**Automatic stacker for short boards**

**Who and why**
- Planing and moulding mills make short solid-wood boards that two people stack by hand behind the moulder. They want one person to tend the line.
- We expect to build 20 machines a year.

**What it does**
- Takes boards one by one, end first, forms layers, stacks them on a pallet and lays two sticks between layers.

**The work**
- Boards 450 to 1,400 mm long, 60 to 180 wide, 18 to 65 thick, up to 10 kg
- Layers 1,200 mm wide, up to 80 kg
- Packs up to 1,500 kg and 1,150 mm high, pallet included
- EUR pallets, 1,200 x 800 x 144 mm (EN 13698-1); sticks 1,200 x 40 x 10 mm

**Output**
- Keeps up with a moulder at 50 m/min of board, to a ceiling of ten layers a minute
- A new board length is set from the panel within a minute
- Sticks for a whole pack of 25 mm boards without a refill

**Site**
- The moulder's outfeed is 1,060 mm above the floor and ends 6.1 m from the pack's centre line
- Flat floor, no pit; at most 5.2 m deep across the line and 2.3 m high
- A pallet truck collects packs from the front
- No delivered load over 2,200 kg
- 400 V three-phase, 9.1 kW of installed motors; dry air at 6 bar
- Two shifts a day in wood dust

**Safety**
- The plant's fence and light curtain enclose the machine; the control cabinet stands apart
- Emergency stops at the pack and along the infeed; return-roller nips to EN 620 (gap 5 mm at most)

**Cost**
- Build cost up to €70,000, without the cabinet

---

**What the brief works out to**

A 450 mm board at 50 m/min means 111 boards a minute, one every 0.54 s. Ten layers a minute leave 6 s a layer. The heaviest board brings 10 kg against whatever stops it, and the lift carries 1,500 kg on a pallet that must stay open to a truck.

**1. Drop each layer from two ledges**

A gantry with a layer gripper would have to lift 80 kg ten times a minute, which takes a much larger drive than two ledges do. A sliding tray must withdraw from under the whole layer. I carry only the board ends: each ledge reaches 36 mm under them and withdraws 50 mm, ending 14 mm clear. Fixed strippers, 4 mm from the ends, hold the boards meanwhile.

At a friction of 0.4, the boards hold each ledge back with 80 x 9.81 x 0.4 / 2 = 157 N, and its dry guide bushes add some drag. A 50 mm cylinder pulls 990 N at 6 bar. Two guide rods, two bell cranks and a tie rod keep each long ledge parallel.

**2. Climb at 10 degrees**

The ledges stand at 1,440 mm, so that a full pack fits below them. The infeed belt runs at 1,055 mm, just under the moulder's outfeed. The rise of 385 mm takes 2.2 m at 10 degrees. At 5 degrees it would take 4.4 m and break the depth limit.

Two smooth belts carry the boards. Foam-ribbed side belts grip and centre their ends. At the crest, two servo-driven feed belts push counted boards on to the ledges, then stop and hold back the next layer.

**3. Sweep without a return stroke**

The infeed runs at about 150 m/min, three times the moulder's speed, to open gaps. A 450 mm board then leaves 0.36 s before the next reaches its place. A reciprocating pusher would spend part of that time coming back. Two chains with six flights only go forward, one flight for each board.

- At 450 mm and ten layers a minute, boards can be 108 mm wide. The flight must travel 48 + 108 + 8 = 164 mm, which takes about 0.20 s at up to 1.2 m/s.
- Chains, flights and a board are about 40 kg. At 8.8 m/s² on a 56 mm radius they need 20 Nm, before the motor's own inertia. The drive gives 96 Nm.
- The flights are stiff brushes. Their tips run 5 mm above the belt to catch thin boards, yet must pass a stop that rises 34 mm above it.
- The side plates are C-shaped, so boards longer than the head pass underneath.

**4. One screw sets the length**

Both arms, each with its track, ledge and stick magazine, ride on two profile rails. One Tr30 x 6 screw with right- and left-hand threads moves them symmetrically. A screw and motor for each arm would cost more and could drift apart. Travel is 585 mm an arm at 15 mm/s, so 39 s for the whole range of 380 to 1,550 mm. At 1,600 mm the arms' leads would pass 4 mm from the lift carriage, where EN 60204-1 asks for 25 mm. The setting therefore ends at 1,550 mm, which leaves 4 + 50 / 2 = 29 mm; the end stops, 4 mm further out on each arm, still leave 25 mm.

The left arm also carries the board stop, so every length comes to rest in line with the tracks. A 10 kg board at 2.5 m/s brings 31 J. If the 54 mm foam pad yields by half, the mean force is 1.2 kN. The stop bar, 80 mm deep along the blow, then sees 1,200 x 619 / 32,000 = 23 MPa. The self-locking screw holds the arm; its drive is rated at 3.5 kN an arm.

**5. Lift from behind, leave the front open**

A scissor table would stand where the truck has to drive in. A fork carriage between two columns keeps the floor clear. The pallet's edges rest on two soles, between webs 806 mm apart, so its openings stay free for the truck. The webs rise to 4 mm below the pallet's top, and long boards pass over them.

- **Fork:** half the pack acts 597 mm from the root. The 25 x 140 mm web alone sees 7,358 x 597 / 81,700 = 54 MPa, in S355.
- **Carriage beam:** 140 x 140 x 12.5 mm. Stiffness governs: its twist alone lowers the fork tips by about 1.2 mm.
- **Guide rollers:** 14.7 kN x 781 / 400 / 2 = 14.4 kN each from the pack. They run in rolled mast channels; the purchased rating must cover this and the carriage's share.
- **Chains:** with a carriage of about 270 kg (estimate), each 20B chain pulls 8.7 kN against a breaking load of 95 kN.
- **Drive:** 3 kW through 115:1 gives 27 kN at 0.1 m/s, against 17.4 kN needed. Twice the speed would need a larger motor and exceed 9.1 kW in total.

**6. Lay one stick at a time**

The inner guide ends 12 mm above the shelf, so one 10 mm stick leaves and the next is held. Three 6 mm pushers move together, linked by a rock shaft. Each magazine holds 41 sticks, slid in endwise from the rear, over the tracks. A photocell calls for more at ten, because the pile's weight keeps the leaving stick flat.

**7. Making 20 a year**

Nothing here justifies press tools or castings of our own.

- **Frame, arms, carriage:** sawn hollow sections and laser-cut plate, welded and painted. S355 for the beams, plates and channels that the lift and arms load most, S235 for most of the rest.
- **Rail seats:** milled after welding, since welding moves them. A shim at the rear blocks takes up the remaining error in span.
- **Ledge guides and rock shaft seats:** reamed after welding.
- **Covers, panels, trestle legs:** laser-cut and folded sheet.
- **Pulleys, axles, drums:** turned. Belt pulleys are aluminium and crowned to keep the belts central.
- **Conveyor deck:** two sawn lengths of extruded aluminium with side grooves for cables.
- **Flight guides:** acetal rails, which run dry.
- **Bought:** gearmotors, cylinders, chains, sprockets, belts, rails, screw, sensors. Sealed flange bearings, dry bushes and rail wipers suit the dust; the belt idlers' 6004 bearings are ordered sealed too.

**8. Cables and air**

Motor leads end in a terminal box on the rear beam; the arms' photocells and reed switches plug into a valve block on each arm. Leads and an air hose rise to each arm in a slack loop, clamped at both ends, to follow its travel. Frame, conveyor and arms have their own earth wires.

**9. Assembly and service**

1. Weld and machine the frame; level it on its six feet.
2. Fit the screen, idlers, carriage with forks, lift drive and chains.
3. Screw down the rails; set the bench-built arms on their blocks.
4. Add the setting screw and its drive, then panels and supply units.
5. Bring up the conveyor, then bolt on the sweeping head with eight M12 screws and brace it on the deck.
6. Connect cables and hoses, test the stops and proof-load the lift.
7. Set the hold-down skids on the first boards.

Every belt and chain has a take-up.

**10. Check against the brief**

| Target | Verdict |
|---|---|
| Board sizes | Met: 380–1,550 long, 50–200 wide, 15–75 thick |
| 10 kg board at the stop | To be tested: rebound and pad life |
| 80 kg layer, 1,200 mm wide | Width met: 1,231 mm from where the feed belts let go to the layer stops. Load met for drawing the ledges out: 157 N and bush drag against 990 N at each. To be tested: the feed belts' foam must grip well enough to push a full layer along the ledges, also about 157 N a side |
| 1,500 kg pack | Met for forks, chains and drive; roller rating to be confirmed, then proof load |
| Pack height 1,150 mm | Met: about 1,250 mm, to pass under the arms' tips |
| 50 m/min | Met by calculation while a pack is being built: 0.20 s of 0.36 s; missed during a pack change, when the infeed pauses. Motor heating from repeated starts to be tested |
| Ten layers a minute | Met by calculation: filling 1.7 s at track speed, ledges 0.6, drop 0.1, sticks 1.0, lowering 1.0; 4.4 s of 6 |
| Length change | Met: 39 s |
| Sticks for a pack | Met: 31 usable a side, 28 needed |
| Outfeed height and distance | Met: belt at 1,055 mm, 5 mm below the outfeed; its tail fits within 6.1 m. The legs' 12 mm of adjustment either way is for an uneven floor, since the board stop clears the belt by only 4 mm |
| No pit, depth, height | Met: flat floor, 4.66 m, 2.05 m |
| Truck access | Missed for an ordinary pallet truck: the front is open, but the forks stop 150 mm up, which leaves the pallet's cross boards 250 mm above the floor; a high-lift truck is needed. An ordinary one lifts to about 200 mm, so the forks must stop below 200 - 100 = 100 mm. That takes over 50 mm more lift travel, and the chains' idlers and the lower buffers, which now leave none, must be rearranged to give it |
| Loads to 2,200 kg | To be weighed: about 1,850 kg estimated with head and conveyor shipped apart |
| Motor power | Met: 3 + 2.2 + 1.5 + 3 x 0.37 + 2 x 0.25 + 2 x 0.4 = 9.1 kW |
| Air at 6 bar | Met: the ledge cylinders pull 990 N against 157 N and bush drag, the stick cylinders give 410 N under a full pile that weighs about 100 N |
| Two shifts in dust | To be tested: photocells, foam belts and dry guides. The board stop's welds must be worked out for fatigue, at up to 36 blows a minute from 1,400 mm boards |
| Emergency stops, nips | Met at the pack: a button stands beside it, 1,050 mm up on a post at the frame's right front foot, since the next one, on the right column's outer side, is about 0.7 m behind the pack. Met along the infeed, with three buttons, and at the nips, with a 4 mm gap |
| One person to tend the line | Not shown: needs a trial with stick refills, pack changes and width settings |
| Build cost | Not costed: bought parts need quotes, and made parts a price at 20 a year, before release |

Trade-offs I accept:
- Lane width and skid height are set by hand, so only length changes from the panel.
- Packs of boards 20 mm thick or less need a stick refill part-way.
- Side belts may rub the ends of waiting boards; marking and foam wear need a trial.

One miss needs a decision. A pack change, with about 12 s for the lift's rise alone once the forks start lower, lasts longer than the tracks can buffer at full rate, so the infeed pauses. Can the moulder stop for each change, or must we work out a buffer within the infeed's own length, since its tail all but meets the moulder?

To the buyer: the model below still lacks the lower forks with their added lift travel. We will not release it for building until they are drawn in and the pack change is settled.

design.py (build123d, millimetres) builds the pieces and their assembly, and ends with product, the parts list, where each made piece names the folder of its shop programs. Its other words: bodies: what moves as one, the first standing still; joins: how the copies of a body hold; joints: a tree, each at 0 in the pose drawn; stops: copies that meet at the end of a range; loops: pins that close a linkage; couples: gears, screws, belts and cables; cables: drawn only; order: each copy with the way it comes from, and how far; show: about six seconds of the product at work; stands: false if it is held, hung or bolted down; mounted: what a wall, door or bench holds; carries: the load of its use; yearly: how many are made in a year; spec: the ratings, loads, sizes and flows of such a product; drives: what moves each axis; tools: tool points with their payload. Part 1 of 6:

FILE: design.py
"""Automatic stacker for short boards: infeed belt, sweeping head, two sloping tracks, two arms with ledges and
stick magazines, and a chain lift with forks.

The origin is on the floor, midway between the column fronts. X runs along the belt and the arms point to -Y.
A pair of numbers is a span (from, to). An outline is a list of corners; a third number is the corner's radius.
"""

import functools
import math
from collections import defaultdict, namedtuple
from contextlib import contextmanager

from build123d import *


X, Y, Z = Vector(1, 0, 0), Vector(0, 1, 0), Vector(0, 0, 1)
HERE, TURNED_ROUND = Location(), Rot(0, 0, 180)
CUT = Mode.SUBTRACT


def about(middle, width):
    return middle - width / 2, middle + width / 2


def onward(start, length):
    return min(start, start + length), max(start, start + length)


def mid(span):
    return (span[0] + span[1]) / 2


def extent(span):
    return span[1] - span[0]


def seat(point, way):
    """A place at a point, with its z axis along a direction."""
    return Plane(origin=point, z_dir=way).location


def bolt_circle(diameter, z):
    return [(Rot(0, 0, 45 + 90 * k) * Pos(diameter / 2, 0, z)).position for k in range(4)]


class Screws(namedtuple("Screws", "kind d length places")):
    """A pattern of like screws. It gives the clearance holes, the tapped holes and the screws' own places."""

    def at(self, *frames):
        return self._replace(places=[frame * place for frame in frames for place in self.places])


def screws(kind, d, length, head, points):
    return Screws(kind, d, length, [seat(point, head) for point in points])


# ---------------------------------------------------------------- Standard sizes
CLEARANCE = {4: 4.5, 5: 5.5, 6: 6.6, 8: 9, 10: 11, 12: 13.5, 14: 15.5, 16: 17.5, 20: 22}  # ISO 273, medium
PITCH = {4: 0.7, 5: 0.8, 6: 1, 8: 1.25, 10: 1.5, 12: 1.75, 14: 2, 16: 2, 20: 2.5}
FLATS = {6: 10, 8: 13, 10: 16, 12: 18, 14: 21, 16: 24, 20: 30}
HEX_HEAD = {6: 4, 8: 5.3, 10: 6.4, 12: 7.5, 14: 8.8, 16: 10, 20: 12.5}  # ISO 4017
CAP_HEAD = {4: 7, 5: 8.5, 6: 10, 8: 13, 10: 16}  # ISO 4762
BUTTON_HEAD = {5: (9.5, 2.75), 6: (10.5, 3.3), 8: (14, 4.4)}  # ISO 7380
SUNK_HEAD = {10: (22.4, 6)}  # ISO 10642: diameter and socket
SOCKET = {4: 3, 5: 4, 6: 5, 8: 6, 10: 8}
THREAD_RUN = 5  # a tapped hole runs on this far past the screw's tip
LEAD_IN = 0.5
PRESS, PIN_PRESS, BUSH_PRESS = 0.02, 0.04, 0.08  # interference of a bearing's outer ring, a pin and a polymer bush
Key = namedtuple("Key", "shaft width height length shaft_depth hub_depth")  # DIN 6885 A
KEYS = {key.shaft: key for key in (Key(20, 6, 6, 32, 3.5, 2.8), Key(30, 8, 7, 25, 4, 3.3), Key(60, 18, 11, 56, 7, 4.4))}
HEAD_GEAR_KEY, LIFT_GEAR_KEY = KEYS[30]._replace(length=50), KEYS[60]._replace(length=140)  # each carries the torque of two sprockets
Chain = namedtuple("Chain", "pitch roller inner outer height teeth bore hub hub_length")  # ISO 606, with its sprocket
CHAIN_08B = Chain(12.7, 8.51, 7.75, 14.5, 11.8, 19, 30, 54, 25)
CHAIN_10B = Chain(15.875, 10.16, 9.65, 17, 14.7, 22, 30, 62, 26)
CHAIN_20B = Chain(31.75, 19.05, 19.56, 35.6, 26, 15, 60, 100, 52)
RAIL_W, RAIL_H, RAIL_SEAT = 23, 22, 13  # size 25 profile rail, ISO 12090
BLOCK_L, BLOCK_W, BLOCK_H, BLOCK_HOLES, BLOCK_THREAD = 84, 48, 36, 35, 9
BALL_BORE, BALL_D, BALL_W, BALL_SHOULDER = 20, 42, 12, 25  # ball bearing 6004
JOURNAL_D = BALL_BORE + PRESS / 2  # ground, k5
BUSH_BORE, BUSH_D = 20, 23  # dry plain bushes, ISO 3547
Flanged = namedtuple("Flanged", "bore ring ring_foot ring_top boss boss_top flange holes length")  # flange bearing units
BEARING_20 = Flanged(20, 32, 4, 33.3, 58, 25.5, 11, 90, 113)  # UCFL 204
BEARING_30 = Flanged(30, 44, -5.9, 32.2, 78, 23, 10, 100, 125)  # UCFC 206, round
OVAL_30 = Flanged(30, 44, 4, 40.2, 78, 31, 13, 117, 148)  # UCFL 206
BEARING_60 = Flanged(60, 78, 4, 68.7, 138, 48, 18, 202, 250)  # UCFL 212
ROUND_SPIGOT_D, ROUND_SPIGOT_L, FACE_SPIGOT_D, SPIGOT_PLAY = 80, 8, 95, 0.3
ROUND_BEARING_SCREWS = screws("Cap screw", 10, 20, Z, bolt_circle(BEARING_30.holes, BEARING_30.flange))
TAKE_UP_SCREWS = screws("Bolt", 14, 40, Z, [(x, 0, OVAL_30.flange) for x in about(0, OVAL_30.holes)])
SMALL_BEARING_SCREWS = screws("Bolt", 10, 25, Z, [(x, 0, BEARING_20.flange) for x in about(0, BEARING_20.holes)])
LIFT_BEARING_SCREWS = screws("Bolt", 20, 40, Z, [(x, 0, BEARING_60.flange) for x in about(0, BEARING_60.holes)])
SHAFT_D, SHAFT_HOLE, GRUB_D = 30, 40, 6
KEY_AT = 10  # from the teeth of a sprocket to the middle of its key
TAKE_UP_LUG, TAKE_UP_RISE, SLIDE_T = ((-27, -15), 30, 17), 9, 12  # from the edge that its jack bolt pushes along +x
SHORT_JACK, LONG_JACK = (screws("Bolt", 8, length, -X, [(-length, 0, TAKE_UP_RISE)]) for length in (70, 110))

# ---------------------------------------------------------------- The work
BOARD_L, BOARD_W, BOARD_T = 800, 100, 25
LAYER_MASS = 80
SHORTEST, LONGEST = 380, 1550  # at the longest, the arms' leads keep 29 from the lift carriage
STICK_W, STICK_T = 40, 10
PALLET_W, PALLET_L, PALLET_H = 800, 1200, 144  # EN 13698-1
PACK_Y, PACK_TIERS, PULL_OUT = -827, 4, 1300
WAITING = {f"waiting board {k}": y for k, y in enumerate((50, 150, 250), 1)}  # down the tracks
CLIMBING = {f"climbing board {k}": y for k, y in enumerate((720, 1090, 1580, 2280), 1)}
ARRIVING = {f"arriving board {k}": x for k, x in enumerate((1370, 2450), 1)}
CLIMB, ARRIVAL, BOARD_PITCH, TO_CREST = 360, min(ARRIVING.values()), 110, 40  # the first arriving board runs up to the board stop

# ---------------------------------------------------------------- Frame (right side; the left is its mirror image)
FOOT_L, FOOT_W, FOOT_T, ANCHOR_PITCH, ANCHOR_HOLE = 220, 90, 12, 145, 18
STUD_D, STUD_L, STUD_NUT_H = 20, 80, 10
PAD_W, PAD_T, STUD_HOLE = 76, 15, 20.5
PAD_LOCK, TOE_LOCK = (screws("Set screw", 8, length, -X, [(-STUD_D / 2 - length, 0, PAD_T / 2)]) for length in (20, 40))
RUNNER_X, RUNNER_Y, RUNNER_Z, RUNNER_WALL = (945, 1045), (-150, 600), (50, 200), 6
RUNNER_PORT, RUNNER_PORT_D = (280, 130), 50
TOE_L, TOE_TIP_H, CAP_T = 435, 105, 5
SILL_X, SILL_Y, SILL_Z, SILL_WALL = (942, 1002), (RUNNER_Y[1] + CAP_T, 2290), (50, 150), 5
POST_Y, POST_TOP = (2190, 2290), 800
FEET = [(mid(RUNNER_X), -545), (mid(RUNNER_X), 470), (mid(SILL_X), 2200)]
TOE_STUD = (0, FEET[0][1] - RUNNER_Y[0])
COLUMN_X, COLUMN_DEPTH, COLUMN_TOP, COLUMN_T, COLUMN_R = (933, 1005), 580, 2005, 8, 10
SLOPE = 10  # of the tracks, the side panels and the column tops
FALL = math.tan(math.radians(SLOPE))
WEB_X = COLUMN_X[1] - COLUMN_T
COLUMN_BEND = COLUMN_T + COLUMN_R
COLUMN_HEAD = Pos(mid(COLUMN_X), COLUMN_BEND, COLUMN_TOP) * Rot(-SLOPE, 0, 0)
LID_Y, LID_LUGS, LID_LUG = (-18, 570), (190, 480), (48, 40, 8)
LID_SCREWS = screws("Button screw", 6, 12, Z, [(0, y, CAP_T) for y in LID_LUGS])
CLEAT_X, CLEAT_T, CLEAT_TOP, GUSSET_L, GUSSET_T = (950, 998), 12, 520, 125, 6
BACKING_T, BACKING_Z = 10, (240, CLEAT_TOP)
CLEAT_SCREWS = screws("Bolt", 12, 30, -Y, [(977, -CLEAT_T, z) for z in (276, 486)])
GUIDE_Y, GUIDE_W, GUIDE_LEG, GUIDE_WALL, GUIDE_TOP = 89, 135, 53, 13.5, 1950  # rolled mast section, standard 4, without its radii
MAIN_BEAM_Y, MAIN_BEAM_Z, MAIN_BEAM_WALL = (205, 325), (1130, 1250), 8
FLOOR_BEAM_Y, REAR_BEAM_Z, CROSS_WALL = (430, 530), (700, POST_TOP), 6
FLOOR_BEAM_WALL = 10  # it carries the snub posts
KNEE, KNEE_T = 330, 8
PANEL_T, PANEL_H, PANEL_LIP = 3, 685, 56
LEFT_PANEL, RIGHT_PANEL = (1456, 2462), (1508, 1820)  # height at the column, rear end; the left stops short of the table
LEFT_WINDOW, RIGHT_WINDOW = ((2165, 2365), (825, 985)), ((1240, 1305), (1170, 1290))
STAY_W, STAY_Y, STAY_TOP = 40, 1780, 1270
PANEL_SCREWS = screws("Bolt", 8, 16, Y, [(965, COLUMN_DEPTH + PANEL_T, z) for z in (880, 1380)])
POST_SCREWS = screws("Button screw", 6, 12, X, [(COLUMN_X[1], mid(POST_Y), z) for z in (520, 600)])
STAY_SCREWS = screws("Button screw", 5, 10, X, [(COLUMN_X[1], STAY_Y, z) for z in (680, 1220)])

# ---------------------------------------------------------------- Fork lift
LIFT_RANGE, PAYLOAD = (-750, 370), 1500
LIFT_SHAFT, LIFT_SHAFT_D, LIFT_SHAFT_L, CHAIN_X = (290, 190), 60, 1830, 825
LIFT_Y, RETURN_IDLER_Z = 30, 110  # each chain returns to the carriage round a lower idler
IDLER_Z = RETURN_IDLER_Z + 36 * CHAIN_20B.pitch
LUG_GAP, LUG_T, LIFT_KEY_AT = 70, 10, 22
LUG = [(MAIN_BEAM_Y[0], 1140), (MAIN_BEAM_Y[0], 1245), (62, 1325, 60), (-42, 1325, 68), (-42, 1185, 6), (60, 1140, 20)]
IDLER_BOLT = screws("Bolt", 20, 110, -X, [(CHAIN_X - LUG_GAP / 2 - LUG_T, LIFT_Y, IDLER_Z)])
IDLER_BRACKET_W, IDLER_BRACKET_Z, IDLER_BRACKET_T, CHAIN_TAKE_UP = 120, (64, 148), 8, (-12, 6)
RETURN_IDLER_BOLT = IDLER_BOLT.at(Pos(LUG_T, 0, RETURN_IDLER_Z - IDLER_Z))
SNUB, SNUB_TRAVEL = (271, 363), 65  # wraps the chain 140 degrees round the drive sprocket; with the lower idler it takes up two links
SNUB_POST_Y, SNUB_POST_TOP = about(mid(FLOOR_BEAM_Y), LUG_GAP), 335
SNUB_PLATE = [(SNUB_POST_Y[0], 190, 10), (SNUB_POST_Y[1], 190, 10), (SNUB_POST_Y[1], 405, 40), (172, 405, 20), (172, 322, 20), (340, 322, 60)]
SNUB_BOLTS = screws("Bolt", 20, 110, X, [(CHAIN_X + LUG_GAP / 2 + LUG_T, y, z) for y, z in (SNUB, (mid(SNUB_POST_Y), 225), (mid(SNUB_POST_Y), 305))])
IDLER_COLLAR = 48
SNUB_JACKS = [Plane((CHAIN_X + side * LUG_GAP / 2, SNUB[0] + IDLER_COLLAR / 2, SNUB[1]), -Y, X * -side).location for side in (-1, 1)]
BEARING_PAD_T, BEARING_PAD_Y, BEARING_PAD_Z = 25, about(LIFT_SHAFT[0], 256), (80, 260)
LIFT_BEARING = Pos(RUNNER_X[0] - BEARING_PAD_T, *LIFT_SHAFT) * Rot(90, 0, 0) * Rot(0, -90, 0)
LIFT_GEAR_X, LIFT_MOTOR_RISE = (540, 750), 155
LIFT_KEYS = {LIFT_KEY_AT - CHAIN_X: KEYS[LIFT_SHAFT_D], mid(LIFT_GEAR_X): LIFT_GEAR_KEY, CHAIN_X - LIFT_KEY_AT: KEYS[LIFT_SHAFT_D]}
TORQUE_EYE, TORQUE_LUG_T = (mid(FLOOR_BEAM_Y), 205), 15
TORQUE_ARM_X = onward(LIFT_GEAR_X[0], -20)
TORQUE_BOLT = screws("Bolt", 16, 35, -X, [(TORQUE_ARM_X[0] - TORQUE_LUG_T, *TORQUE_EYE)])
CARRIAGE_Y, CARRIAGE_Z, CARRIAGE_WALL, CHEEK_X = (-210, -70), (880, 1020), 12.5, (908, 928)
CHEEK = [(-218, 872, 6), (-50, 872, 10), (-35, 905, 10), (150, 905, 20), (150, 1015, 20), (190, 1060, 20), (190, 1478, 20), (20, 1478, 20),
         (-2, 1048, 20), (-100, 1048), (-218, 1030, 6)]
ROLLER_Z, ROLLER_D, ROLLER_SPAN, ROLLER_PILOT = (1024, 1424), 107.7, (21, 52), (25, 18)
ROLLER_SCREWS = screws("Countersunk screw", 10, 35, -Z, bolt_circle(56, CHEEK_X[0] - CHEEK_X[1]))  # flush, for the arms' leads pass close by
ROLLER_SEATS = [seat((CHEEK_X[1], GUIDE_Y, z), X) for z in ROLLER_Z]
BUFFER_X, BUFFER_D, BUFFER_H, BUFFER_THREAD = 962, 40, 20, 8
TOP_STOP_Z, TOP_STOP = ROLLER_Z[1] + LIFT_RANGE[1] + round(ROLLER_D / 2) + BUFFER_H, (45, 90, 60)
TOP_STOP_SCREWS = screws("Bolt", 10, 55, -X, [(WEB_X - GUIDE_WALL - TOP_STOP[0], GUIDE_Y + y, TOP_STOP_Z + 30) for y in (-30, 0, 30)])
ANCHOR_T, ANCHOR_GAP, ANCHOR_PIN_D, ANCHOR_HOLE_D = 6, 37, 10, 10.2
ANCHOR_FACE = ANCHOR_GAP / 2 + ANCHOR_T
ANCHOR = [(CARRIAGE_Y[1], 846, 4), (-29, 846, 8), (-29, 915, 8), (-55, 965), (CARRIAGE_Y[1], 965)]
FORK_Z, FORK_TIP, FORK_X, SOLE_T, FORK_WEB_X, FORK_WEB_TOP, FORK_SKIN_T = 900, -1425, (315, 448), 15, (403, 428), 1010, 8
SLEEVE_X, SLEEVE_BORE, SLEEVE_WALL = (403, 513), extent(CARRIAGE_Y) + 4, 20
SLEEVE = Pos(0, CARRIAGE_Y[0] + SLEEVE_BORE / 2, CARRIAGE_Z[1] - SLEEVE_BORE / 2)
FORK_ROOT = CARRIAGE_Y[0] - SLEEVE_WALL
HAUNCH_L, HAUNCH_TOP = 500, CARRIAGE_Z[1] + SLEEVE_WALL  # beside the pallet the web rises to the top of the sleeve
SLEEVE_SCREWS = screws("Bolt", 16, 30, Y, [(x, CARRIAGE_Y[1] + 30, 985) for x in about(mid(SLEEVE_X), 56)])
SLEEVE_FLOOR = SLEEVE * Rot(-90, 0, 0)  # a second pair of bolts, from below, clamps the sleeve down on the beam
SCREEN_Y, SCREEN_W, SCREEN_BOTTOM, SCREEN_T, APRON_BOTTOM, STILE_W, STILE_T = 138, 1600, 100, 3, 970, 30, 15
MID_RAIL_Z, LOW_RAIL_Z, LOW_RAIL_L, SCREEN_RAIL_T, STILE_TOP, SENSOR_POST_TOP = (420, 500), (100, 130), 1780, 5, 1055, 290
MESH_PITCH, MESH_WIRE = (100, 25), 3
SCREEN_SCREWS = screws("Bolt", 8, 16, -Z, [(x, mid(MAIN_BEAM_Y), MAIN_BEAM_Z[0] - SCREEN_T) for x in (-750, -250, 250, 750)])
SWITCH, SWITCH_PLUG = (32, 80, 40), 14
SWITCH_SCREWS = screws("Cap screw", 5, 45, Z, [(0, y, SWITCH[2]) for y in about(0, 60)])
FLAG, SWITCH_GAP = (8, 30, 55), 5  # a flag on the left cheek reaches each sensor's head 10 before the buffer
HIGH_FLAG_X = -CHEEK_X[1] - FLAG[0]
LOW_FLAG, HIGH_FLAG = Pos(-CHEEK_X[0], 90, 990) * Rot(-90, 0, 0), Pos(HIGH_FLAG_X, 135, 1458) * Rot(-90, 0, 0)
LOW_SWITCH = Pos(FLAG[0] + SWITCH_GAP + SWITCH[0] / 2 - CHEEK_X[0], SCREEN_Y, 245) * Rot(90, 0, 180)  # low and head down, so that its flag stays under the arm
HIGH_SWITCH = Pos(HIGH_FLAG_X - SWITCH_GAP - SWITCH[0] / 2, GUIDE_Y + GUIDE_W / 2, 1843) * Rot(-90, 0, 0)

# ---------------------------------------------------------------- Length setting
ARM_RANGE = ((SHORTEST - BOARD_L) / 2, (LONGEST - BOARD_L) / 2)
RAIL_L, RAIL_HOLES = 1960, range(-960, 961, 60)
RAIL_PAD_W, RAIL_PAD_H, SHOULDER_H = 40, 16, 4  # the seat and its shoulder are milled after welding
FRONT_RAIL = Pos(0, MAIN_BEAM_Y[1] + RAIL_PAD_H, mid(MAIN_BEAM_Z)) * Rot(-90, 0, 0)
REAR_RAIL = Pos(0, POST_Y[0] - RAIL_PAD_H, mid(REAR_BEAM_Z)) * Rot(90, 0, 0)
RAIL_SCREWS = screws("Cap screw", 6, 25, Z, [(x, 0, RAIL_SEAT) for x in RAIL_HOLES])
SPINDLE_Y, SPINDLE_Z, SPINDLE_LEAD, SPINDLE_SPROCKET_X = 2060, 770, 6, -150  # Tr30 x 6
SPINDLE_PLATE_X = (982, 994)
SPINDLE_BEARING = Pos(SPINDLE_PLATE_X[0], SPINDLE_Y, SPINDLE_Z) * Rot(0, -90, 0)
DRIVE_CENTRES = 14.5 * CHAIN_08B.pitch  # of the setting drive and the infeed drive
CHAIN_SHOE_D, CHAIN_SHOE_T, CHAIN_SHOE_THROW, SHOE_SPACER_L = 60, 20, 20, 28
SETTING_MOTOR_Z, SETTING_PLATE_X = SPINDLE_Z - DRIVE_CENTRES, (-110, -100)
SETTING_PLATE = [(POST_Y[0] + 80, REAR_BEAM_Z[0]), (1980, REAR_BEAM_Z[0], 20), (1980, 506, 20), (2150, 506, 20), (POST_Y[0] + 80, 640, 20)]
FACE_SCREWS = screws("Bolt", 8, 25, -Z, bolt_circle(115, 0))  # B14 face, 115 bolt circle

# ---------------------------------------------------------------- Arm: x outward from the boards' ends, z up from the ledge
LEDGE_Z = 1440
ARM = Pos(BOARD_L / 2, 0, LEDGE_Z)
LAYER_DROP = LEDGE_Z - FORK_Z - PALLET_H - PACK_TIERS * (2 * BOARD_T + STICK_T)
ARM_X, ARM_Y, ARM_Z, ARM_WALL = (94, 144), (-1468, -15), (20, 140), 6
NECK_X, PACKER = onward(ARM_X[0], -20), [(405, -178, 5), (620, -178, 5), (620, -135, 5), (405, -97, 5)]
STRUT, STRUT_FRONT, ACCESS_D = (80, 40, 4), -20, 20  # width, height, wall
NECK = [(620, -178), (620, -125), (100, -16, 10), (100, 140, 20), (-200, 140, 5), (-200, -15, 5), (-48, -15, 15), (-15, -88, 15), (60, -88, 30), (205, -178, 30)]
NUT_BAR_Y, NUT_BAR_Z, NUT_BAR_T = (410, 500), (-168, -132), 15  # inside the track beam
NECK_SCREWS = screws("Bolt", 12, 60, X, [(NECK_X[1], y, mid(NUT_BAR_Z)) for y in about(mid(NUT_BAR_Y), 50)])
DEAD_EDGE, DEAD_Z = -200, (-7, 1)  # the boards step down from it on to the ledge
DEAD_PLATE = [(-36, DEAD_EDGE, 3), (17, DEAD_EDGE, 4), (17, -223, 5), (NECK_X[0], -223, 5), (NECK_X[0], 95), (-2, 95, 5), (-2, 118, 5), (-56, 118, 5), (-56, 60), (-36, 40)]
SADDLE_X, SADDLE_T, SADDLE_PAD_Y, SADDLE_PAD_H, SHIM_T, BLOCK_X = (-110, 140), 15, (-28, 32), 8, 1, (-76, 106)
FRONT_SADDLE_Y = onward(MAIN_BEAM_Y[1] + RAIL_PAD_H + BLOCK_H + SADDLE_PAD_H, SADDLE_T)
REAR_SADDLE_Y = onward(POST_Y[0] - RAIL_PAD_H - BLOCK_H - SHIM_T - SADDLE_PAD_H, -SADDLE_T)
FRONT_SADDLE = [(SADDLE_X[0], -205), (SADDLE_X[0], -285, 5), (SADDLE_X[1], -285, 5), (SADDLE_X[1], -205), (108, -95),
                (NECK_X[1], -95), (NECK_X[1], -178), (NECK_X[0], -178), (NECK_X[0], -72), (-32, -72), (-32, -120)]
REAR_SADDLE = [(SADDLE_X[0], -580), (SADDLE_X[0], -725, 5), (SADDLE_X[1], -725, 5), (SADDLE_X[1], -580), (60, -520), (60, -388), (-32, -388), (-32, -520)]
BLOCK_SCREWS = screws("Cap screw", 6, 30, Z, [(x, y, BLOCK_H + SADDLE_PAD_H + SADDLE_T) for x in about(0, BLOCK_HOLES) for y in about(0, BLOCK_HOLES)])
FRONT_BLOCKS = [Pos(x, 0, -LEDGE_Z) * FRONT_RAIL for x in BLOCK_X]
REAR_BLOCKS = [Pos(x, 0, -LEDGE_Z) * REAR_RAIL for x in BLOCK_X]
REAR_BLOCK_SCREWS = BLOCK_SCREWS.at(*[place * Pos(0, 0, SHIM_T) for place in REAR_BLOCKS])
SADDLE_PADS = [Pos(mid(BLOCK_X), 0, -LEDGE_Z) * rail * Pos(0, 0, BLOCK_H + shim + SADDLE_PAD_H) * turn
               for rail, shim, turn in ((FRONT_RAIL, 0, Rot(180, 0, 0)), (REAR_RAIL, SHIM_T, Rot(0, 180, 0)))]
RAIL_STOP_T, OVERTRAVEL = 20, 4  # the rear saddle meets the stops, beside the spindle
RAIL_STOP = [(0, REAR_SADDLE_Y[0] - 3, 2), (36, REAR_SADDLE_Y[0] - 3, 5), (36, POST_Y[1] - 12, 5), (-34, POST_Y[1] - 12, 5), (-34, POST_Y[0], 5), (0, POST_Y[0], 10)]
RAIL_STOPS_X = [BOARD_L / 2 + end + edge + side * OVERTRAVEL for end, edge, side in zip(ARM_RANGE, SADDLE_X, (-1, 1))]
RAIL_STOPS = [Pos(x, 0, POST_TOP + RAIL_STOP_T / 2) * Rot(0, angle, 0) for x, angle in zip(RAIL_STOPS_X, (180, 0))]
STOP_SWITCH = Pos(SWITCH_GAP + SWITCH[0] / 2, REAR_SADDLE_Y[0] + SWITCH[1] / 2, RAIL_STOP_T / 2) * TURNED_ROUND
SETTING_SWITCHES = [Pos(x + side * STOP_SWITCH.position.X, STOP_SWITCH.position.Y, POST_TOP + RAIL_STOP_T) * TURNED_ROUND for x, side in zip(RAIL_STOPS_X, (-1, 1))]
NUT_FORK_X, NUT_D, NUT_FLANGE = (7, 22), 45, (88, 12)
NUT_SEAT = Pos(NUT_FORK_X[1], SPINDLE_Y, SPINDLE_Z - LEDGE_Z) * Rot(0, 90, 0)
NUT_SCREWS = screws("Bolt", 8, 25, Z, [(x, 0, NUT_FLANGE[1]) for x in about(0, 70)])
TIP_T = 10
TIP_PLATE = [(-50, -15), (19, -15), (34, 2, 12), (77, 2, 12), (92, -15), (140, -15), (140, 150), (75, 345, 10), (30, 345, 10), (30, 150, 10), (-50, 60)]
LAYER_STOP, LAYER_STOP_D, LAYER_STOP_L = (-20, 15), 25, 15  # layers count from the rear; it stands 6 beyond the widest, 1225
COVER_T, COVER_Y, COVER_Z, COVER_LIP, COVER_REACH = 2, (-1480, -10), (-15, 380), 25, (-45, -56)
COVER_WINDOW, COVER_SLOT, COVER_NOTCH = ((-1313, -1204), (135, 303)), ((-1454, -1432), (168, 232)), ((-30, 122), (-16, 32))
COVER_X = ARM_X[1] + COVER_T
COVER_SCREWS = screws("Button screw", 6, 12, X, [(COVER_X, y, 36) for y in (-1415, -1069, -120)])
TIP_SCREWS = screws("Button screw", 6, 12, -Y, [(52, COVER_Y[0], 322)])

LEDGE_STROKE, LEDGE_Y, LEDGE_X, LEDGE_T, LEDGE_TOP = 50, (-1440, -226), (-36, 19), 6, 100
LEDGE_BACK_END = -290  # only the sole runs on under the stripper's flare
STRIPPER_X, STRIPPER_Y, STRIPPER_Z, STRIPPER_FLANGE = (4, 8), (-1445, -252), (2, 110), -30
STRIPPER_FLARE, STRIPPER_LUG_T = (7, 23, 82), 10  # the flare's opening, length and top
STRIPPER_SCREWS = screws("Button screw", 6, 12, -Z, [(-18, y, STRIPPER_Z[1] - extent(STRIPPER_X)) for y in about(0, 24)])
CYLINDER_Y, CYLINDER_Z, CYLINDER_PLATE = -882, 75, (130, 100, 20)
GUIDE_RODS_Y = about(CYLINDER_Y, 960)
HOUSING_D, HOUSING_L, GUIDE_BUSH_L, BOSS_D, BOSS_L = 36, 24, 20, 32, 16
ROD_SEAT_D, ROD_RUN_D = BUSH_BORE - 0.04, BUSH_BORE - 0.25  # seats and housings are reamed after welding, in one jig
ROD_THREAD, ROD_PITCH, ROD_HOLE = 16, 1.5, 24
CYLINDER_SEAT = Pos(ARM_X[1] + CYLINDER_PLATE[2], CYLINDER_Y, CYLINDER_Z) * Plane.YZ.location
CYLINDER_SCREWS = screws("Cap screw", 8, 25, Z, [(x, y, 12) for x in about(0, 90) for y in about(0, 45)])  # ISO 15552 MF1, bore 50
COUPLING, COUPLING_SEAT = (76, 40, 10), Pos(LEDGE_X[1], CYLINDER_Y, CYLINDER_Z) * Plane.YZ.location
COUPLING_SCREWS = screws("Cap screw", 6, 16, Z, [(x, 0, COUPLING[2]) for x in about(0, 56)])
GUIDE_ROD_SCREWS = screws("Button screw", 8, 20, X, [(ARM_X[1], y, CYLINDER_Z) for y in GUIDE_RODS_Y])
GROMMETS, GROMMET_HOLE = [(CYLINDER_Y + 76 + 24 * k, 154) for k in range(3)], 16
CRANK_X, CRANKS_Y, CRANK_LONG, CRANK_SHORT, LINK_T, LINK_W, PIN_D, PIN_THREAD = 109, (-560, -1260), 60, 30, 9.6, 18, 8, 6
CRANK_ANGLE = math.degrees(math.asin(LEDGE_STROKE / 2 / CRANK_LONG))
END_PLAY, SHOULDER_L, LINK_STOCK = 0.1, 10, 10
LINK_PLAY = (SHOULDER_L - LINK_T) / 2
CRANK_Z = ARM_Z[0] - LINK_PLAY - LINK_T
TAB_T = 5
TAB_Z = CRANK_Z - 2 - TAB_T
CRANKS = [Pos(CRANK_X, y, CRANK_Z) * Rot(0, 0, CRANK_ANGLE) for y in CRANKS_Y]

HOOPS_Y, HOOP_GAP, HOOP_T = (-280, -850, -1283), 50, 6
BEARING_SIDES = (1, -1, 1)  # which hoop of each pair carries the rock shaft
SHELF_Z, SHELF_X, SHELF_T, PILE_X, PILE = 150, (-86, 80), 6, -62, 21
HOOP_BOW = [(-3, 612, 25), (-130, 612, 25), (-130, 212, 8), (-166, 212, 16), (-166, 112, 4), (-142, 112, 4), (-142, 172, 6), (-95, 172), (-95, 570, 6),
            (-36, 570, 6), (-36, 144), (-86, 144), (-86, 128), (-20, STRIPPER_Z[1]), (ARM_X[0], STRIPPER_Z[1]), (ARM_X[0], ARM_Z[1]), (138, ARM_Z[1])]
HOOP_HOLES, HOOP_HOLE_D = [(-114, z) for z in (265, 485, 530)], 8  # pins through them line a pair up for welding
LOW_RIB, HIGH_RIB = [(138, 262, 10), (-3, 262, 6)], [(138, 300, 10), (45, 375, 15), (-3, 375, 6)]
HOOP_WINDOW, HOOP_DUCT, DUCT_D = ((-2, 84), (152, 240)), (112, 222), 34
OUTER_GUIDE = ((-40, -36), (-150, 31), (157, 562))
INNER_GUIDE = ((-95, -85), (-45, 45), (162, 562))
HOOP_WEB_X, HOOP_WEB_Z, HOOP_WEB_WINDOWS = onward(INNER_GUIDE[0][0], -12), (225, 575), ((265, 315), (445, 530))
INNER_GUIDE_SCREWS = screws("Cap screw", 8, 20, -X, [(HOOP_WEB_X[0], 0, z) for z in (245, 548)])
STICK_STROKE, PUSHER_X, PUSHER_T, PUSH_BAR_X, PUSH_BAR_Y, PUSH_BAR_T = 50, (-38, 75), 6, (50, 75), (-1310, -215), 5
PUSH_BAR_Z = onward(SHELF_Z + END_PLAY + PUSHER_T, PUSH_BAR_T)
PUSHER_SCREWS = screws("Cap screw", 4, 10, Z, [(mid(PUSH_BAR_X), y, PUSH_BAR_Z[1]) for y in about(0, 24)])
ROCK_X, ROCK_Z, ROCK_Y, LEVER_T, LEVER_HUB = 25, 347, (-1440, -130), 12, 42
LEVER_PIN, PIN_LUG_T = (mid(PUSH_BAR_X), 185), 8
LEVER_OFFSET = HOOP_GAP / 2 + HOOP_T + 2  # from the middle of a pair of hoops to its lever
LEVERS_Y = [y + side * (LEVER_OFFSET + LEVER_T / 2) for y, side in zip(HOOPS_Y, BEARING_SIDES)]
CROSS_PIN_D, CROSS_PIN_L = 5, 40
STICK_CYLINDER_Y, STICK_CYLINDER_Z, STICK_CYLINDER_L, STICK_BRACKET_X, PUSH_LUG_X = -700, 205, 94, (129, 135), (20, 28)
STICK_CYLINDER = Pos(STICK_BRACKET_X[0], STICK_CYLINDER_Y, STICK_CYLINDER_Z) * Rot(0, 0, 180) * Plane.YZ.location
STICK_CYLINDER_SCREWS = screws("Cap screw", 6, 16, -Z, [(x, y, -6) for x in about(0, 32.5) for y in about(0, 32.5)])  # ISO 21287, bore 32
PUSH_LUG_SCREW = screws("Cap screw", 8, 20, -X, [(PUSH_LUG_X[0], STICK_CYLINDER_Y, STICK_CYLINDER_Z)])
VALVE, VALVE_SEAT = (40, 120, 40), Pos(mid(ARM_X), -520, ARM_Z[1])
VALVE_SCREWS = screws("Cap screw", 5, 45, Z, [(0, y, VALVE[2]) for y in about(0, 100)])

# ---------------------------------------------------------------- Track: y down the slope from its front pulley, z up from the belt
TRACK_ORIGIN = (0, 110, 5)
TRACK = Pos(*TRACK_ORIGIN) * Rot(-SLOPE, 0, 0)
TRACK_BEAM_X, TRACK_BEAM_Z, TRACK_BEAM_WALL = (-26, 54), (-215, -35), 5
TRACK_L, TRACK_BELT_X, TRACK_BELT_W, BELT_T, TRACK_PULLEY_D, TRACK_PULLEY_W, PULLEY_HUB = 2340, -100, 50, 2, 100, 56, (44, 14)
TRACK_AXLE_Z = -BELT_T - TRACK_PULLEY_D / 2
BED_X, BED_Y, BED_Z, BED_WALL = about(TRACK_BELT_X, 60), (58, TRACK_L - 58), (-82, -BELT_T), 3
BED_SPACERS_Y, BED_SPACER_Z = (420, 1150, 1900), (-76, -46)
PULLEY_PLATE_X = onward(BED_X[1], 10)
IDLER_PLATE_X, IDLER_PLATE = onward(BED_X[0], -10), ((62, 220), (-76, -20))
IDLER_SLIDE_X, IDLER_SLIDE_Y, TRACK_TAKE_UP = onward(IDLER_PLATE_X[0], -SLIDE_T), (-20, 180), (-15, 35)  # 2% of the belt's length
IDLER_SLIDE_SCREWS = screws("Bolt", 8, 20, -X, [(IDLER_SLIDE_X[0], y, TRACK_AXLE_Z) for y in (80, 130)])
TRACK_JACK = Plane((IDLER_PLATE_X[0], IDLER_SLIDE_Y[1], TRACK_AXLE_Z), -Y, -X).location
DRIVE_PLATE = [(2100, -16, 5), (2100, -70, 5), (2220, -200, 15), (2355, -200, 15), (2385, -90, 15), (2385, -16, 25)]
TRACK_GEAR = [(48, 48, 45), (-50, 48, 30), (-190, -58, 40), (-190, -172, 60), (10, -172, 30), (48, -48, 30)]  # about its output
TRACK_MOTOR_AT, TRACK_KEY_AT = (-118, -106), 42
TRACK_DRIVE = Pos(PULLEY_PLATE_X[1], TRACK_L, TRACK_AXLE_Z) * Plane.YZ.location
TRACK_DRIVE_SCREWS = screws("Bolt", 8, 25, -Z, [(x, y, -10) for x in (-90, -10) for y in (-80, -125)])
TRACK_AXLE_SCREW = screws("Bolt", 10, 25, -X, [(IDLER_SLIDE_X[0], 0, TRACK_AXLE_Z)])
SIDE_X, SIDE_Y, SIDE_Z, SIDE_T = (4, 93), (10, 1540), (-15, 95), 5
SIDE_FEET_Y, SIDE_FOOT = (400, 1300), ((10, 42), 80)
SIDE_AXLES_Y, SIDE_PULLEY_D, SIDE_PULLEY_W, SIDE_BELT_W = (48, 1480), 56, 84, 76
SIDE_BELT_T, SIDE_SQUEEZE, SIDE_BED_T, BELT_TAKE_UP = 8, 3, 4, (-5, 20)
SIDE_FLARE, SIDE_THROAT_Y, BED_GAP = 16, 1200, 36  # the belts open toward the funnel, wider than the diagonal of an 800 x 200 board
SIDE_BED_X = SIDE_BELT_T - SIDE_SQUEEZE
SIDE_AXLE_X = SIDE_BED_X + SIDE_PULLEY_D / 2
SIDE_SLIDE = Pos(SIDE_AXLE_X + SIDE_FLARE, SIDE_AXLES_Y[1], SIDE_Z[1])
MOTOR_SLIDE_W, MOTOR_SLIDE_Y, OUTPUT_HOLE = 64, (-118, 60), 28
MOTOR_SLIDE_SCREWS = screws("Bolt", 8, 20, Z, [(x, -80, SLIDE_T) for x in about(0, 30)])
MOTOR_JACK = Plane((0, MOTOR_SLIDE_Y[0], 0), Y, Z).location
SIDE_DRIVE_SCREWS = screws("Cap screw", 5, 16, Z, [(x, y, 8) for x in about(0, 26) for y in about(0, 96)])
SIDE_MOTOR_RISE, SIDE_KEY_AT, SIDE_HUB_L = 108, 50, 50
SIDE_AXLE_SCREWS = Screws("Button screw", 8, 20, [seat((SIDE_AXLE_X, SIDE_AXLES_Y[0], z), way) for z, way in zip(SIDE_Z, (-Z, Z))])
FUNNEL_THROAT, FUNNEL_T, FUNNEL_H = (10, SIDE_Y[1] + 5), 4, 45  # on the line of its bend
RIGHT_MOUTH, LEFT_MOUTH = (96, 2230), (40, 2230)  # the left one lies behind the board stop

# ---------------------------------------------------------------- Feed belts, from the crest to the ledges, in the arm's frame
FEED_AXLES_Y, FEED_STAND_OFF = (-208, 50), 1  # they let go of a board 22 beyond the dead plate
FEED_PULLEY_Z = onward(DEAD_Z[1] + FEED_STAND_OFF, SIDE_PULLEY_W)
FEED_TOP_X, FEED_TOP_Y, FEED_TOP_Z = (-8, NECK_X[0]), (-226, 100), onward(FEED_PULLEY_Z[1] + FEED_STAND_OFF, 12)
FEED_SLIDE = Pos(SIDE_AXLE_X, FEED_AXLES_Y[1], FEED_TOP_Z[1])
FEED_AXLE_SCREWS = SIDE_AXLE_SCREWS._replace(places=[seat((SIDE_AXLE_X, FEED_AXLES_Y[0], z), way) for z, way in ((DEAD_Z[0], -Z), (FEED_TOP_Z[1], Z))])
FEED_MOTOR_W, FEED_MOTOR_H, FEED_PLUG = 60, 190, (42, 0, 165)
SKID_X, SKID_Z, SKID_SETTING = onward(FEED_TOP_X[0], -8), DEAD_Z[1] + BOARD_T + 2, (15 - BOARD_T, 75 - BOARD_T)
SKID = [(-208, SKID_Z, 3), (-80, SKID_Z, 200), (20, SKID_Z + 10, 200), (110, SKID_Z + 10, 100), (170, SKID_Z + 2, 30), (205, SKID_Z + 18, 3),
        (205, SKID_Z + 30, 5), (-70, 118, 5), (-208, 118, 5)]  # hollow over the crest, where a wide board tips
SKID_SCREWS = screws("Cap screw", 6, 20, -X, [(SKID_X[0], y, mid(FEED_TOP_Z)) for y in (-190, -140, -90)])

# ---------------------------------------------------------------- Infeed conveyor: y from the belt's centre line
CONVEYOR_Y, BELT_TOP, INFEED_T, INFEED_W = 2745, 1055, 3, 196
CONVEYOR = Pos(0, CONVEYOR_Y, 0)
DRUM_D, DRUM_BORE, DRUM_SEAT_D, DRUM_DISC_T, DRUMS_X = 126, 110, 35, 12, (-1640, 5910)
DRUM_Z = BELT_TOP - INFEED_T - DRUM_D / 2
DECK_W, DECK_Z, DECK_X, SPLICE_X = 200, (932, BELT_TOP - INFEED_T), (-1565, 5830), 2300
DECK_SIDE = DECK_W / 2
DUCT_Z, DUCT_DEPTH, DUCTS, DUCT_GAP, DECK_ROWS = (948, 974), 14, 7, 36, (1000, 1030)
DUCT_PITCH = extent(DECK_X) // DUCTS


def deck_screws(length, plate, points):
    """M8 bolts that hold a plate on the near side of the conveyor's deck."""
    return screws("Bolt", 8, length, -Y, [(x, -DECK_SIDE - plate, z) for x, z in points])


TRESTLES_X, TRESTLE_W, LEG_T, LEG_SPREAD, LEG_KNEES, LEG_BOTTOM = (-1190, 1905, 5160), 210, 5, 215, (790, 400), 95
LEG_FLANGE, RUNG_Z, YOKE_Z = 50, (240, 350), (800, 900)
LEG_SCREWS = deck_screws(16, LEG_T, [(x, 1025) for x in (-75, 0, 75)])
SHOE, SHOE_POST = (220, 92, 8), (192, 12, 200)
SHOE_SCREWS = screws("Bolt", 12, 20, -Y, [(x, -LEG_SPREAD - LEG_T, 165) for x in about(0, 144)])
JACK_TAB, JACK_Z = (60, 36, 10), 100
JACK_SCREW = screws("Bolt", 10, 120, Z, [(0, -LEG_SPREAD - LEG_T - 20, SHOE[2] + 120)])
SPLICE = (240, 60, 6)
SPLICE_SCREWS = deck_screws(16, SPLICE[2], [(x, z) for x in about(0, 180) for z in DECK_ROWS])
END_PLATE_T = 10
NEAR_DRIVE_PLATE = [(-1705, 1050, 30), (-1705, 925, 30), (-1495, 925), (-1470, 830), (-1415, 760, 5), (-1395, 760, 5), (-1385, 925), (-1385, 1050)]
NEAR_PLATE_WINDOW, NEAR_PLATE_SLOTS, NEAR_PLATE_SLOT = ((-1555, -1530), (970, 1005)), [(-1550, 940), (-1465, 940)], (20, 10)
FAR_DRIVE_PLATE = [(-1705, 1050, 30), (-1705, 925, 30), (-1620, 760, 30), (-1490, 760, 30), (-1385, 925), (-1385, 1050)]
DRIVE_PLATE_SCREWS = deck_screws(20, END_PLATE_T, [(x, z) for x in (-1465, -1410) for z in DECK_ROWS])
TAIL_PLATE_X, TAIL_PLATE_Z, TAKE_UP = (5680, 6030), (928, 1050), (-60, 15)
TAIL_SCREWS_X = (5770, 5815)
TAIL_PLATE_SCREWS = deck_screws(20, END_PLATE_T, [(x, z) for x in TAIL_SCREWS_X for z in DECK_ROWS])
TENSIONER, TENSIONER_X, TENSION_REACH, TENSION_Z = (50, 8, 60), 5655, 33, 24  # leg, wall, length
TENSIONER_SCREWS = screws("Bolt", 8, 20, Z, [(-34, y, TENSIONER[1]) for y in about(0, 36)])
TENSION_LUG = (12, 40, 36)
INFEED_MOTOR_X = DRUMS_X[0] + 80
INFEED_MOTOR_Z = DRUM_Z - math.sqrt(DRIVE_CENTRES**2 - 80**2)
INFEED_CHAIN_Y, GUARD_RADII, GUARD_BACK_T, GUARD_DEPTH, GUARD_WALL = 182, (108, 72), 6, 86, 2
GUARD_Y = DECK_SIDE + END_PLATE_T + GUARD_BACK_T
GUARD_EARS = [(DRUMS_X[0] + 112, DRUM_Z - 52), (INFEED_MOTOR_X - 48, INFEED_MOTOR_Z - 72)]
GUARD_SCREWS = screws("Button screw", 6, 12, Y, [(x, GUARD_Y + GUARD_BACK_T, z) for x, z in GUARD_EARS])
RETURNS_X, RETURN_D, HANGER_T = (-1010, 900, 2455, 4940), 50, 4
RETURN_Z = DRUM_Z - DRUM_D / 2 - INFEED_T - RETURN_D / 2
HANGER = [(-30, 1044, 4), (-30, 970), (-58, 925), (-58, 856, 6), (58, 856, 6), (58, 925), (30, 970), (30, 1044, 4)]
HANGER_SCREWS = deck_screws(16, HANGER_T, [(0, z) for z in DECK_ROWS])
RETURN_SCREW = deck_screws(16, HANGER_T, [(0, RETURN_Z)])
NIP_BAR, NIP_GAP = 20, 4  # EN 620 allows a gap of 5
NIP_X, NIP_Z = (RETURN_D + NIP_BAR) / 2 + NIP_GAP, RETURN_Z + (RETURN_D - NIP_BAR) / 2 - NIP_GAP
NIP_SCREW = deck_screws(16, HANGER_T, [(-NIP_X, NIP_Z)])
FENCES_X, FENCE_Z, FENCE_T = ((790, 2732), (2772, 5918)), (1058, 1208), 5
FENCE_POSTS_X, FENCE_POST = ((1000, 2100, 2675), (3236, 4170, 5400)), (60, 10, (982, 1222))
FENCE_SCREWS = deck_screws(20, FENCE_POST[1], [(0, z) for z in DECK_ROWS])
LANE_X, LANE_Y, LANE_Z, LANE_LEG, LANE_T = (2800, 5970), -20, (1062, 1137), 50, 5
LANE_BRACKETS_X, LANE_BRACKET_W, LANE_BRACKET_T, LANE_ARM_L, LANE_ARM = (3425, 5325), 36, 8, 225, (50, 25, 3)
LANE_SPACER_T = 20  # lets the lane open to 205
LANE_ARM_TOP = LANE_Z[1] - LANE_T
LANE_BRACKET_SCREWS = deck_screws(40, LANE_SPACER_T + LANE_BRACKET_T, [(0, z) for z in DECK_ROWS])
LANE_CLAMP_SCREW = screws("Bolt", 8, 16, Z, [(0, -172, LANE_ARM_TOP)])
TABLE_X, TABLE_EDGE, TABLE_T, TABLE_LIP, TABLE_FLANGE_X = (-1170, 755), -280, 3, 38, -935
TABLE_SCREWS = deck_screws(16, TABLE_T, [(x, DECK_ROWS[0]) for x in (-880, -350, 180, 710)])
EYES = [Pos(2735, 0, 0), Pos(-1345, 0, 0) * TURNED_ROUND]
EYE_T, EYE_REACH, EYE_Z, PHOTOCELL = 4, 130, (980, 1100), (50, 44, 18)
EYE_RELIEF = 30  # above the deck the bracket stands back from the widest board
EYE_SCREWS = deck_screws(16, EYE_T, [(-32, z) for z in DECK_ROWS])
PHOTOCELL_SEAT = Pos(0, -DECK_SIDE - 90, 1072) * Plane.YZ.location
PHOTOCELL_SCREWS = screws("Cap screw", 4, 25, Z, [(x, 0, PHOTOCELL[2]) for x in about(0, 36)])
COUNT_EYE_SEAT = Plane((-26, DEAD_EDGE + 30, DEAD_Z[0]), Y, -Z).location  # looks up at the boards that leave the dead plate
PACK_EYE_SEAT, PACK_EYE_TAB = Plane((117, -330, -3), X, Y).location, (50, 8, -15)  # looks across, 6 under the ledges, for the top of the pack
HOOP_EYE = Plane((-7, HOOP_T / 2, 251), X, Y).location  # calls for sticks while ten still weigh on the one that leaves, and keep it flat
STICK_EYE_SEAT = Pos(0, HOOPS_Y[1] + (HOOP_GAP + HOOP_T) / 2, 0) * HOOP_EYE

# ---------------------------------------------------------------- Board stop, which the left arm holds over the belt, in the arm's frame
END_STOP_X, END_STOP_Y, END_STOP_Z = onward(TRACK_BEAM_X[1], 80), (1900, CONVEYOR_Y + DECK_SIDE), onward(BELT_TOP + 4 - LEDGE_Z, 30)
STOP_PAD_Y = (CONVEYOR_Y + TABLE_EDGE, END_STOP_Y[1])
STOP_GUSSET, STOP_CABLE_WAY = [(60, -520), (END_STOP_X[1], -400, 10), (END_STOP_X[1], END_STOP_Z[0]), (60, END_STOP_Z[0])], (84, -436)

# ---------------------------------------------------------------- Sweeping head
HEAD_X, HEAD_PLATE_T = (-505, 775), 12
HEAD_INSIDE = (HEAD_X[0] + HEAD_PLATE_T, HEAD_X[1] - HEAD_PLATE_T)
HEAD_SHAFTS = [(2150, 1375), (2420, 1293), (2920, 1293)]  # drive, idler, take-up; a flight runs straight for 48 before it meets a board
HEAD_CHAINS_X, HEAD_TIES, TIE_D, TIE_THREAD = about(mid(HEAD_X), 1180), [(2295, 1345)], 40, 12
HEAD_BEAM, HEAD_BEAM_W, HEAD_BEAM_WALL, BEAM_END_W, BEAM_THREAD = (2620, 1305), 80, 4, 92, 10  # inside the chains
HEAD_MIDDLE, HEAD_CLEAT, HEAD_CLEAT_HOLES = Plane.YZ.offset(mid(HEAD_X)), (80, 10, 62), 55  # leg, wall, length
CLEAT_DECK_SCREWS = deck_screws(20, HEAD_CLEAT[1], [(x, z) for x in about(mid(HEAD_X), extent(HEAD_INSIDE) - 2 * HEAD_CLEAT_HOLES) for z in DECK_ROWS])
CLEAT_HEAD_SCREWS = screws("Bolt", 8, 20, X, [(HEAD_INSIDE[0] + HEAD_CLEAT[1], CONVEYOR_Y + DECK_SIDE + HEAD_CLEAT_HOLES, z) for z in DECK_ROWS])
SENSOR_THREAD, SENSOR_PITCH = 12, 1
HEAD_FOOT, HEAD_PAD_Y = (150, 12, 100), onward(POST_Y[1], 15)
JAW_Y = HEAD_PAD_Y[1] + HEAD_FOOT[1]
HEAD_PLATE = [(2040, 1620, 10), (2040, 1300, 20), (2380, 1160, 20), (2865, 1160, 15), (2865, 905, 15), (2560, 905, 15), (2480, 795, 15), (JAW_Y, 795), (JAW_Y, 705), (3000, 705, 10), (3000, 1525, 10)]
HEAD_EYES, HEAD_SLOT = [(2085, 1590), (2520, 1547), (2965, 1503)], ((2680, 2705), (1185, 1330))
HEAD_FOOT_SCREWS = screws("Bolt", 12, 25, Y, [(x, JAW_Y, z) for x in about(0, 100) for z in about(mid(REAR_BEAM_Z), 54)])
HEAD_FEET = [Pos(x, 0, 0) for x in about(mid(HEAD_X), extent(HEAD_X) - HEAD_PLATE_T)]

HEAD_MOTOR_SCREWS = screws("Bolt", 10, 20, Z, bolt_circle(165, 10))  # B5 flange 200; the shaft centres it, and its spigot is left off
HEAD_SHAFT_END, HEAD_DRIVE_END, HEAD_KEY_AT = 42, 125, 90  # beyond a side plate
HEAD_TAKE_UP = (-5, 20)  # 2% of the chains' length
FLIGHTS, FIRST_FLIGHT, FLIGHT_L, FLIGHT_PAD, FLIGHT_H = 6, 10, 1220, 17, 177
CARRIER_Y, CARRIER_H, CARRIER_T, FLAP_T, WASHER_T = (-54, 26), 45, 6, 8, 1.6
CARRIER_L = extent(HEAD_INSIDE) - 6
CARRIER_WAY_Y, CARRIER_WAY, CARRIER_PLAY = (2480, 2895), (15, 20), 0.5  # rails that keep a flight upright while it sweeps
CARRIER_WAY_SCREWS = screws("Button screw", 6, 25, -X, [(-HEAD_PLATE_T, y, CARRIER_T / 2 + CARRIER_PLAY + CARRIER_WAY[1] / 2) for y in (-170, -40, 90)])
FLIGHT_SCREW = screws("Button screw", 8, 16, Z, [(0, 0, FLIGHT_PAD + CARRIER_T)])
FLAP_SCREWS = screws("Button screw", 6, 16, Y, [(x, CARRIER_Y[1] + FLAP_T + WASHER_T, FLIGHT_PAD + 30) for x in (-540, 0, 540)])

# ---------------------------------------------------------------- Supply
BOX, BOX_SEAT = (400, 250, 120), Pos(380, POST_Y[1], 610) * Rot(-90, 0, 0)
BOX_SCREWS = screws("Bolt", 6, 12, Z, [(x, -145, 4) for x in about(0, 340)])
GLAND_D, GLAND_L, GLAND_PITCH = 22, 20, 28
GLANDS = [[(pitch * (k - (count - 1) / 2), z) for k in range(count)] for pitch, count, z in ((GLAND_PITCH, 12, 35), (GLAND_PITCH, 6, 62), (36, 11, 90))]
ARM_LEADS, CLAMP = (9, 9, 7, 8, 8, 6), (128, 20, 14)  # track motor, side belt motor, valves, air hose, feed belt motor, earth wire
CLAMP_WAYS = [(GLAND_PITCH * k, 0, CLAMP[2] / 2) for k in (1.5, 0.5, -0.5, -1.5, -2, 0)]
CLAMP_SCREWS = screws("Cap screw", 5, 20, Z, [(x, 0, CLAMP[2]) for x in about(0, 2 * GLAND_PITCH)])
FRAME_CLAMP, TRACK_CLAMP = Pos(BOX_SEAT.position.X + GLAND_PITCH, POST_Y[0] + 22, SILL_Z[1]), Pos(TRACK_BEAM_X[1], 1770, -185) * Plane.YZ.location
LUG_RING, LUG_BARREL = (14, 1.5), (7, 24)  # diameter and thickness; diameter and reach
LUG_MOUTH = (0, LUG_BARREL[1], CLAMP[2] / 2)
FRAME_BOND, TRACK_BOND = (clamp * Pos(0, 41, 0) * TURNED_ROUND for clamp in (FRAME_CLAMP, TRACK_CLAMP))
EARTH_SCREW = screws("Bolt", 6, 12, Z, [(0, 0, LUG_RING[1])])
FRAME_EARTH, DECK_EARTH = Pos(200, POST_Y[1], mid(SILL_Z)) * Rot(-90, 0, 180), Pos(830, -DECK_SIDE, mid(DECK_ROWS)) * Rot(90, 0, 180)
AIR_UNIT_SEAT = Pos(20, POST_Y[1], mid(REAR_BEAM_Z)) * Rot(-90, 0, 0)
AIR_UNIT_SCREWS = screws("Bolt", 6, 12, Z, [(x, -10, 4) for x in about(0, 90)])
SUPPLY, SUPPLY_SEAT = (180, 170, 60), Pos(-260, POST_Y[1], mid(REAR_BEAM_Z)) * Rot(-90, 0, 0)
AIR_UNIT_SOCKET, SUPPLY_SOCKETS = (60, 130, 32), [(x, SUPPLY[1] + 25, 30) for x in (50, -50)]
SUPPLY_SCREWS = screws("Bolt", 6, 12, Z, [(x, -10, 4) for x in about(0, 130)])
STOP_BUTTON_SEAT = Pos(COLUMN_X[1], 450, 1400) * Plane.YZ.location
BUTTON_POST_X, BUTTON_POST_Y, BUTTON_POST_Z = onward(RUNNER_X[1], 60), (-460, -400), (RUNNER_Z[0], 1110)  # clear of the foot's anchors
PACK_BUTTON_SEAT = Plane((mid(BUTTON_POST_X), BUTTON_POST_Y[0], 1050), Z, -Y).location
DECK_BUTTONS = [Plane((x, DECK_SIDE, mid(DECK_ROWS)), X, Y).location for x in (-850, 2570, 5500)]
STOP_BUTTON_SCREWS = screws("Button screw", 6, 12, Z, [(x, 0, 4) for x in about(0, 94)])

# ---------------------------------------------------------------- Materials and finishes
S235, S355, SHEET, C45 = "mild steel S235", "structural steel S355", "steel DC01", "steel C45"
ALUMINIUM, EXTRUDED, FOLDING, ACETAL, STAINLESS = "aluminium 6061-T6", "aluminium 6063-T6", "aluminium 5052-H32", "acetal (POM)", "stainless steel 303"
LIGHT, GREY, SLATE, DARK, BLACK = "#d8d8d8 paint", "#8e8e8e paint", "#6f7b85 paint", "#424242 paint", "#161616 paint"
HOSE, EARTH_WIRE = "#3f6fc4 plastic", "#9ab52a plastic"
MOTOR_GREY, BLUE, ZINC, BRIGHT, BLACKENED = "#9dadbb paint", "#2f74ad paint", "zinc steel", "steel", "blackened steel"


# ================================================================ Features, added to the part that is being built
PIECES, SHAPES = {}, {}


def piece(name, **facts):
    """Enters a piece in the parts list."""
    def enter(function):
        PIECES[name], SHAPES[name] = facts, functools.cache(function)
        return SHAPES[name]
    return enter


def made(name, material, finish, **facts):
    return piece(name, folder=name.lower().replace(" ", "_").replace("-", "_"), material=material, finish=finish, **facts)


def bought(name, sold_as, finish, material="steel", **facts):
    return piece(name, bought=sold_as, finish=finish, material=material, **facts)


def sketch_plane(axis, span):
    """The plane from which a span along an axis is extruded. Sketches read (y, z), (x, z) or (x, y)."""
    return {"x": Plane.YZ.offset(span[0]), "y": Plane.XZ.offset(-span[1]), "z": Plane.XY.offset(span[0])}[axis]


def corners(across, up, radius=0):
    return [(across[0], up[0], radius), (across[1], up[0], radius), (across[1], up[1], radius), (across[0], up[1], radius)]


def outline(plane, points):
    with BuildSketch(plane) as sketch:
        Polygon(*[point[:2] for point in points], align=None)
        for a, b, radius in (point for point in points if len(point) > 2 and point[2]):
            fillet(sketch.vertices().sort_by_distance((a, b, 0))[0], radius)
    return sketch.sketch


def prism(axis, span, points, mode=Mode.ADD):
    plane = sketch_plane(axis, span)
    extrude(outline(plane, points), extent(span), dir=plane.z_dir, mode=mode)


def block(x, y, z, mode=Mode.ADD):
    prism("z", z, corners(x, y), mode)


def discs(axis, span, diameter, centres=((0, 0),), mode=Mode.ADD):
    with BuildSketch(sketch_plane(axis, span)) as sketch:
        with Locations(*centres):
            Circle(diameter / 2)
    extrude(sketch.sketch, extent(span), mode=mode)


def bores(axis, span, diameter, centres=((0, 0),)):
    discs(axis, span, diameter, centres, CUT)


def oblong(axis, span, start, end, width, mode=Mode.ADD):
    """A round-ended bar or slot between two centres."""
    run = Vector(end) - Vector(start)
    with BuildSketch(sketch_plane(axis, span)) as sketch:
        with Locations(Vector(start) + run / 2):
            SlotCenterToCenter(run.length, width, math.degrees(math.atan2(run.Y, run.X)))
    extrude(sketch.sketch, extent(span), mode=mode)


def tangent_angle(start, end, radii):
    """The angle from the line between two circles to where their outer tangent touches them."""
    return math.degrees(math.acos((radii[0] - radii[1]) / (end - start).length))


def pear(axis, span, start, end, radii, mode=Mode.ADD):
    """Two circles and their outer tangents."""
    start, end = Vector(start), Vector(end)
    lean = tangent_angle(start, end, radii)
    right, left = ((end - start).normalized().rotate(Axis.Z, angle) for angle in (-lean, lean))
    with BuildSketch(sketch_plane(axis, span)) as sketch:
        Polygon(start + right * radii[0], end + right * radii[1], end + left * radii[1], start + left * radii[0], align=None)
        for centre, radius in zip((start, end), radii):
            with Locations(centre):
                Circle(radius)
    extrude(sketch.sketch, extent(span), mode=mode)


def hexagon(span, flats, mode=Mode.ADD):
    with BuildSketch(Plane.XY.offset(span[0])) as sketch:
        RegularPolygon(flats / 2, 6, major_radius=False)
    extrude(sketch.sketch, extent(span), mode=mode)


def tube(axis, span, across, up, wall):
    """A cold-formed hollow section, EN 10219."""
    prism(axis, span, corners(across, up, 2 * wall))
    prism(axis, span, corners((across[0] + wall, across[1] - wall), (up[0] + wall, up[1] - wall), wall), CUT)
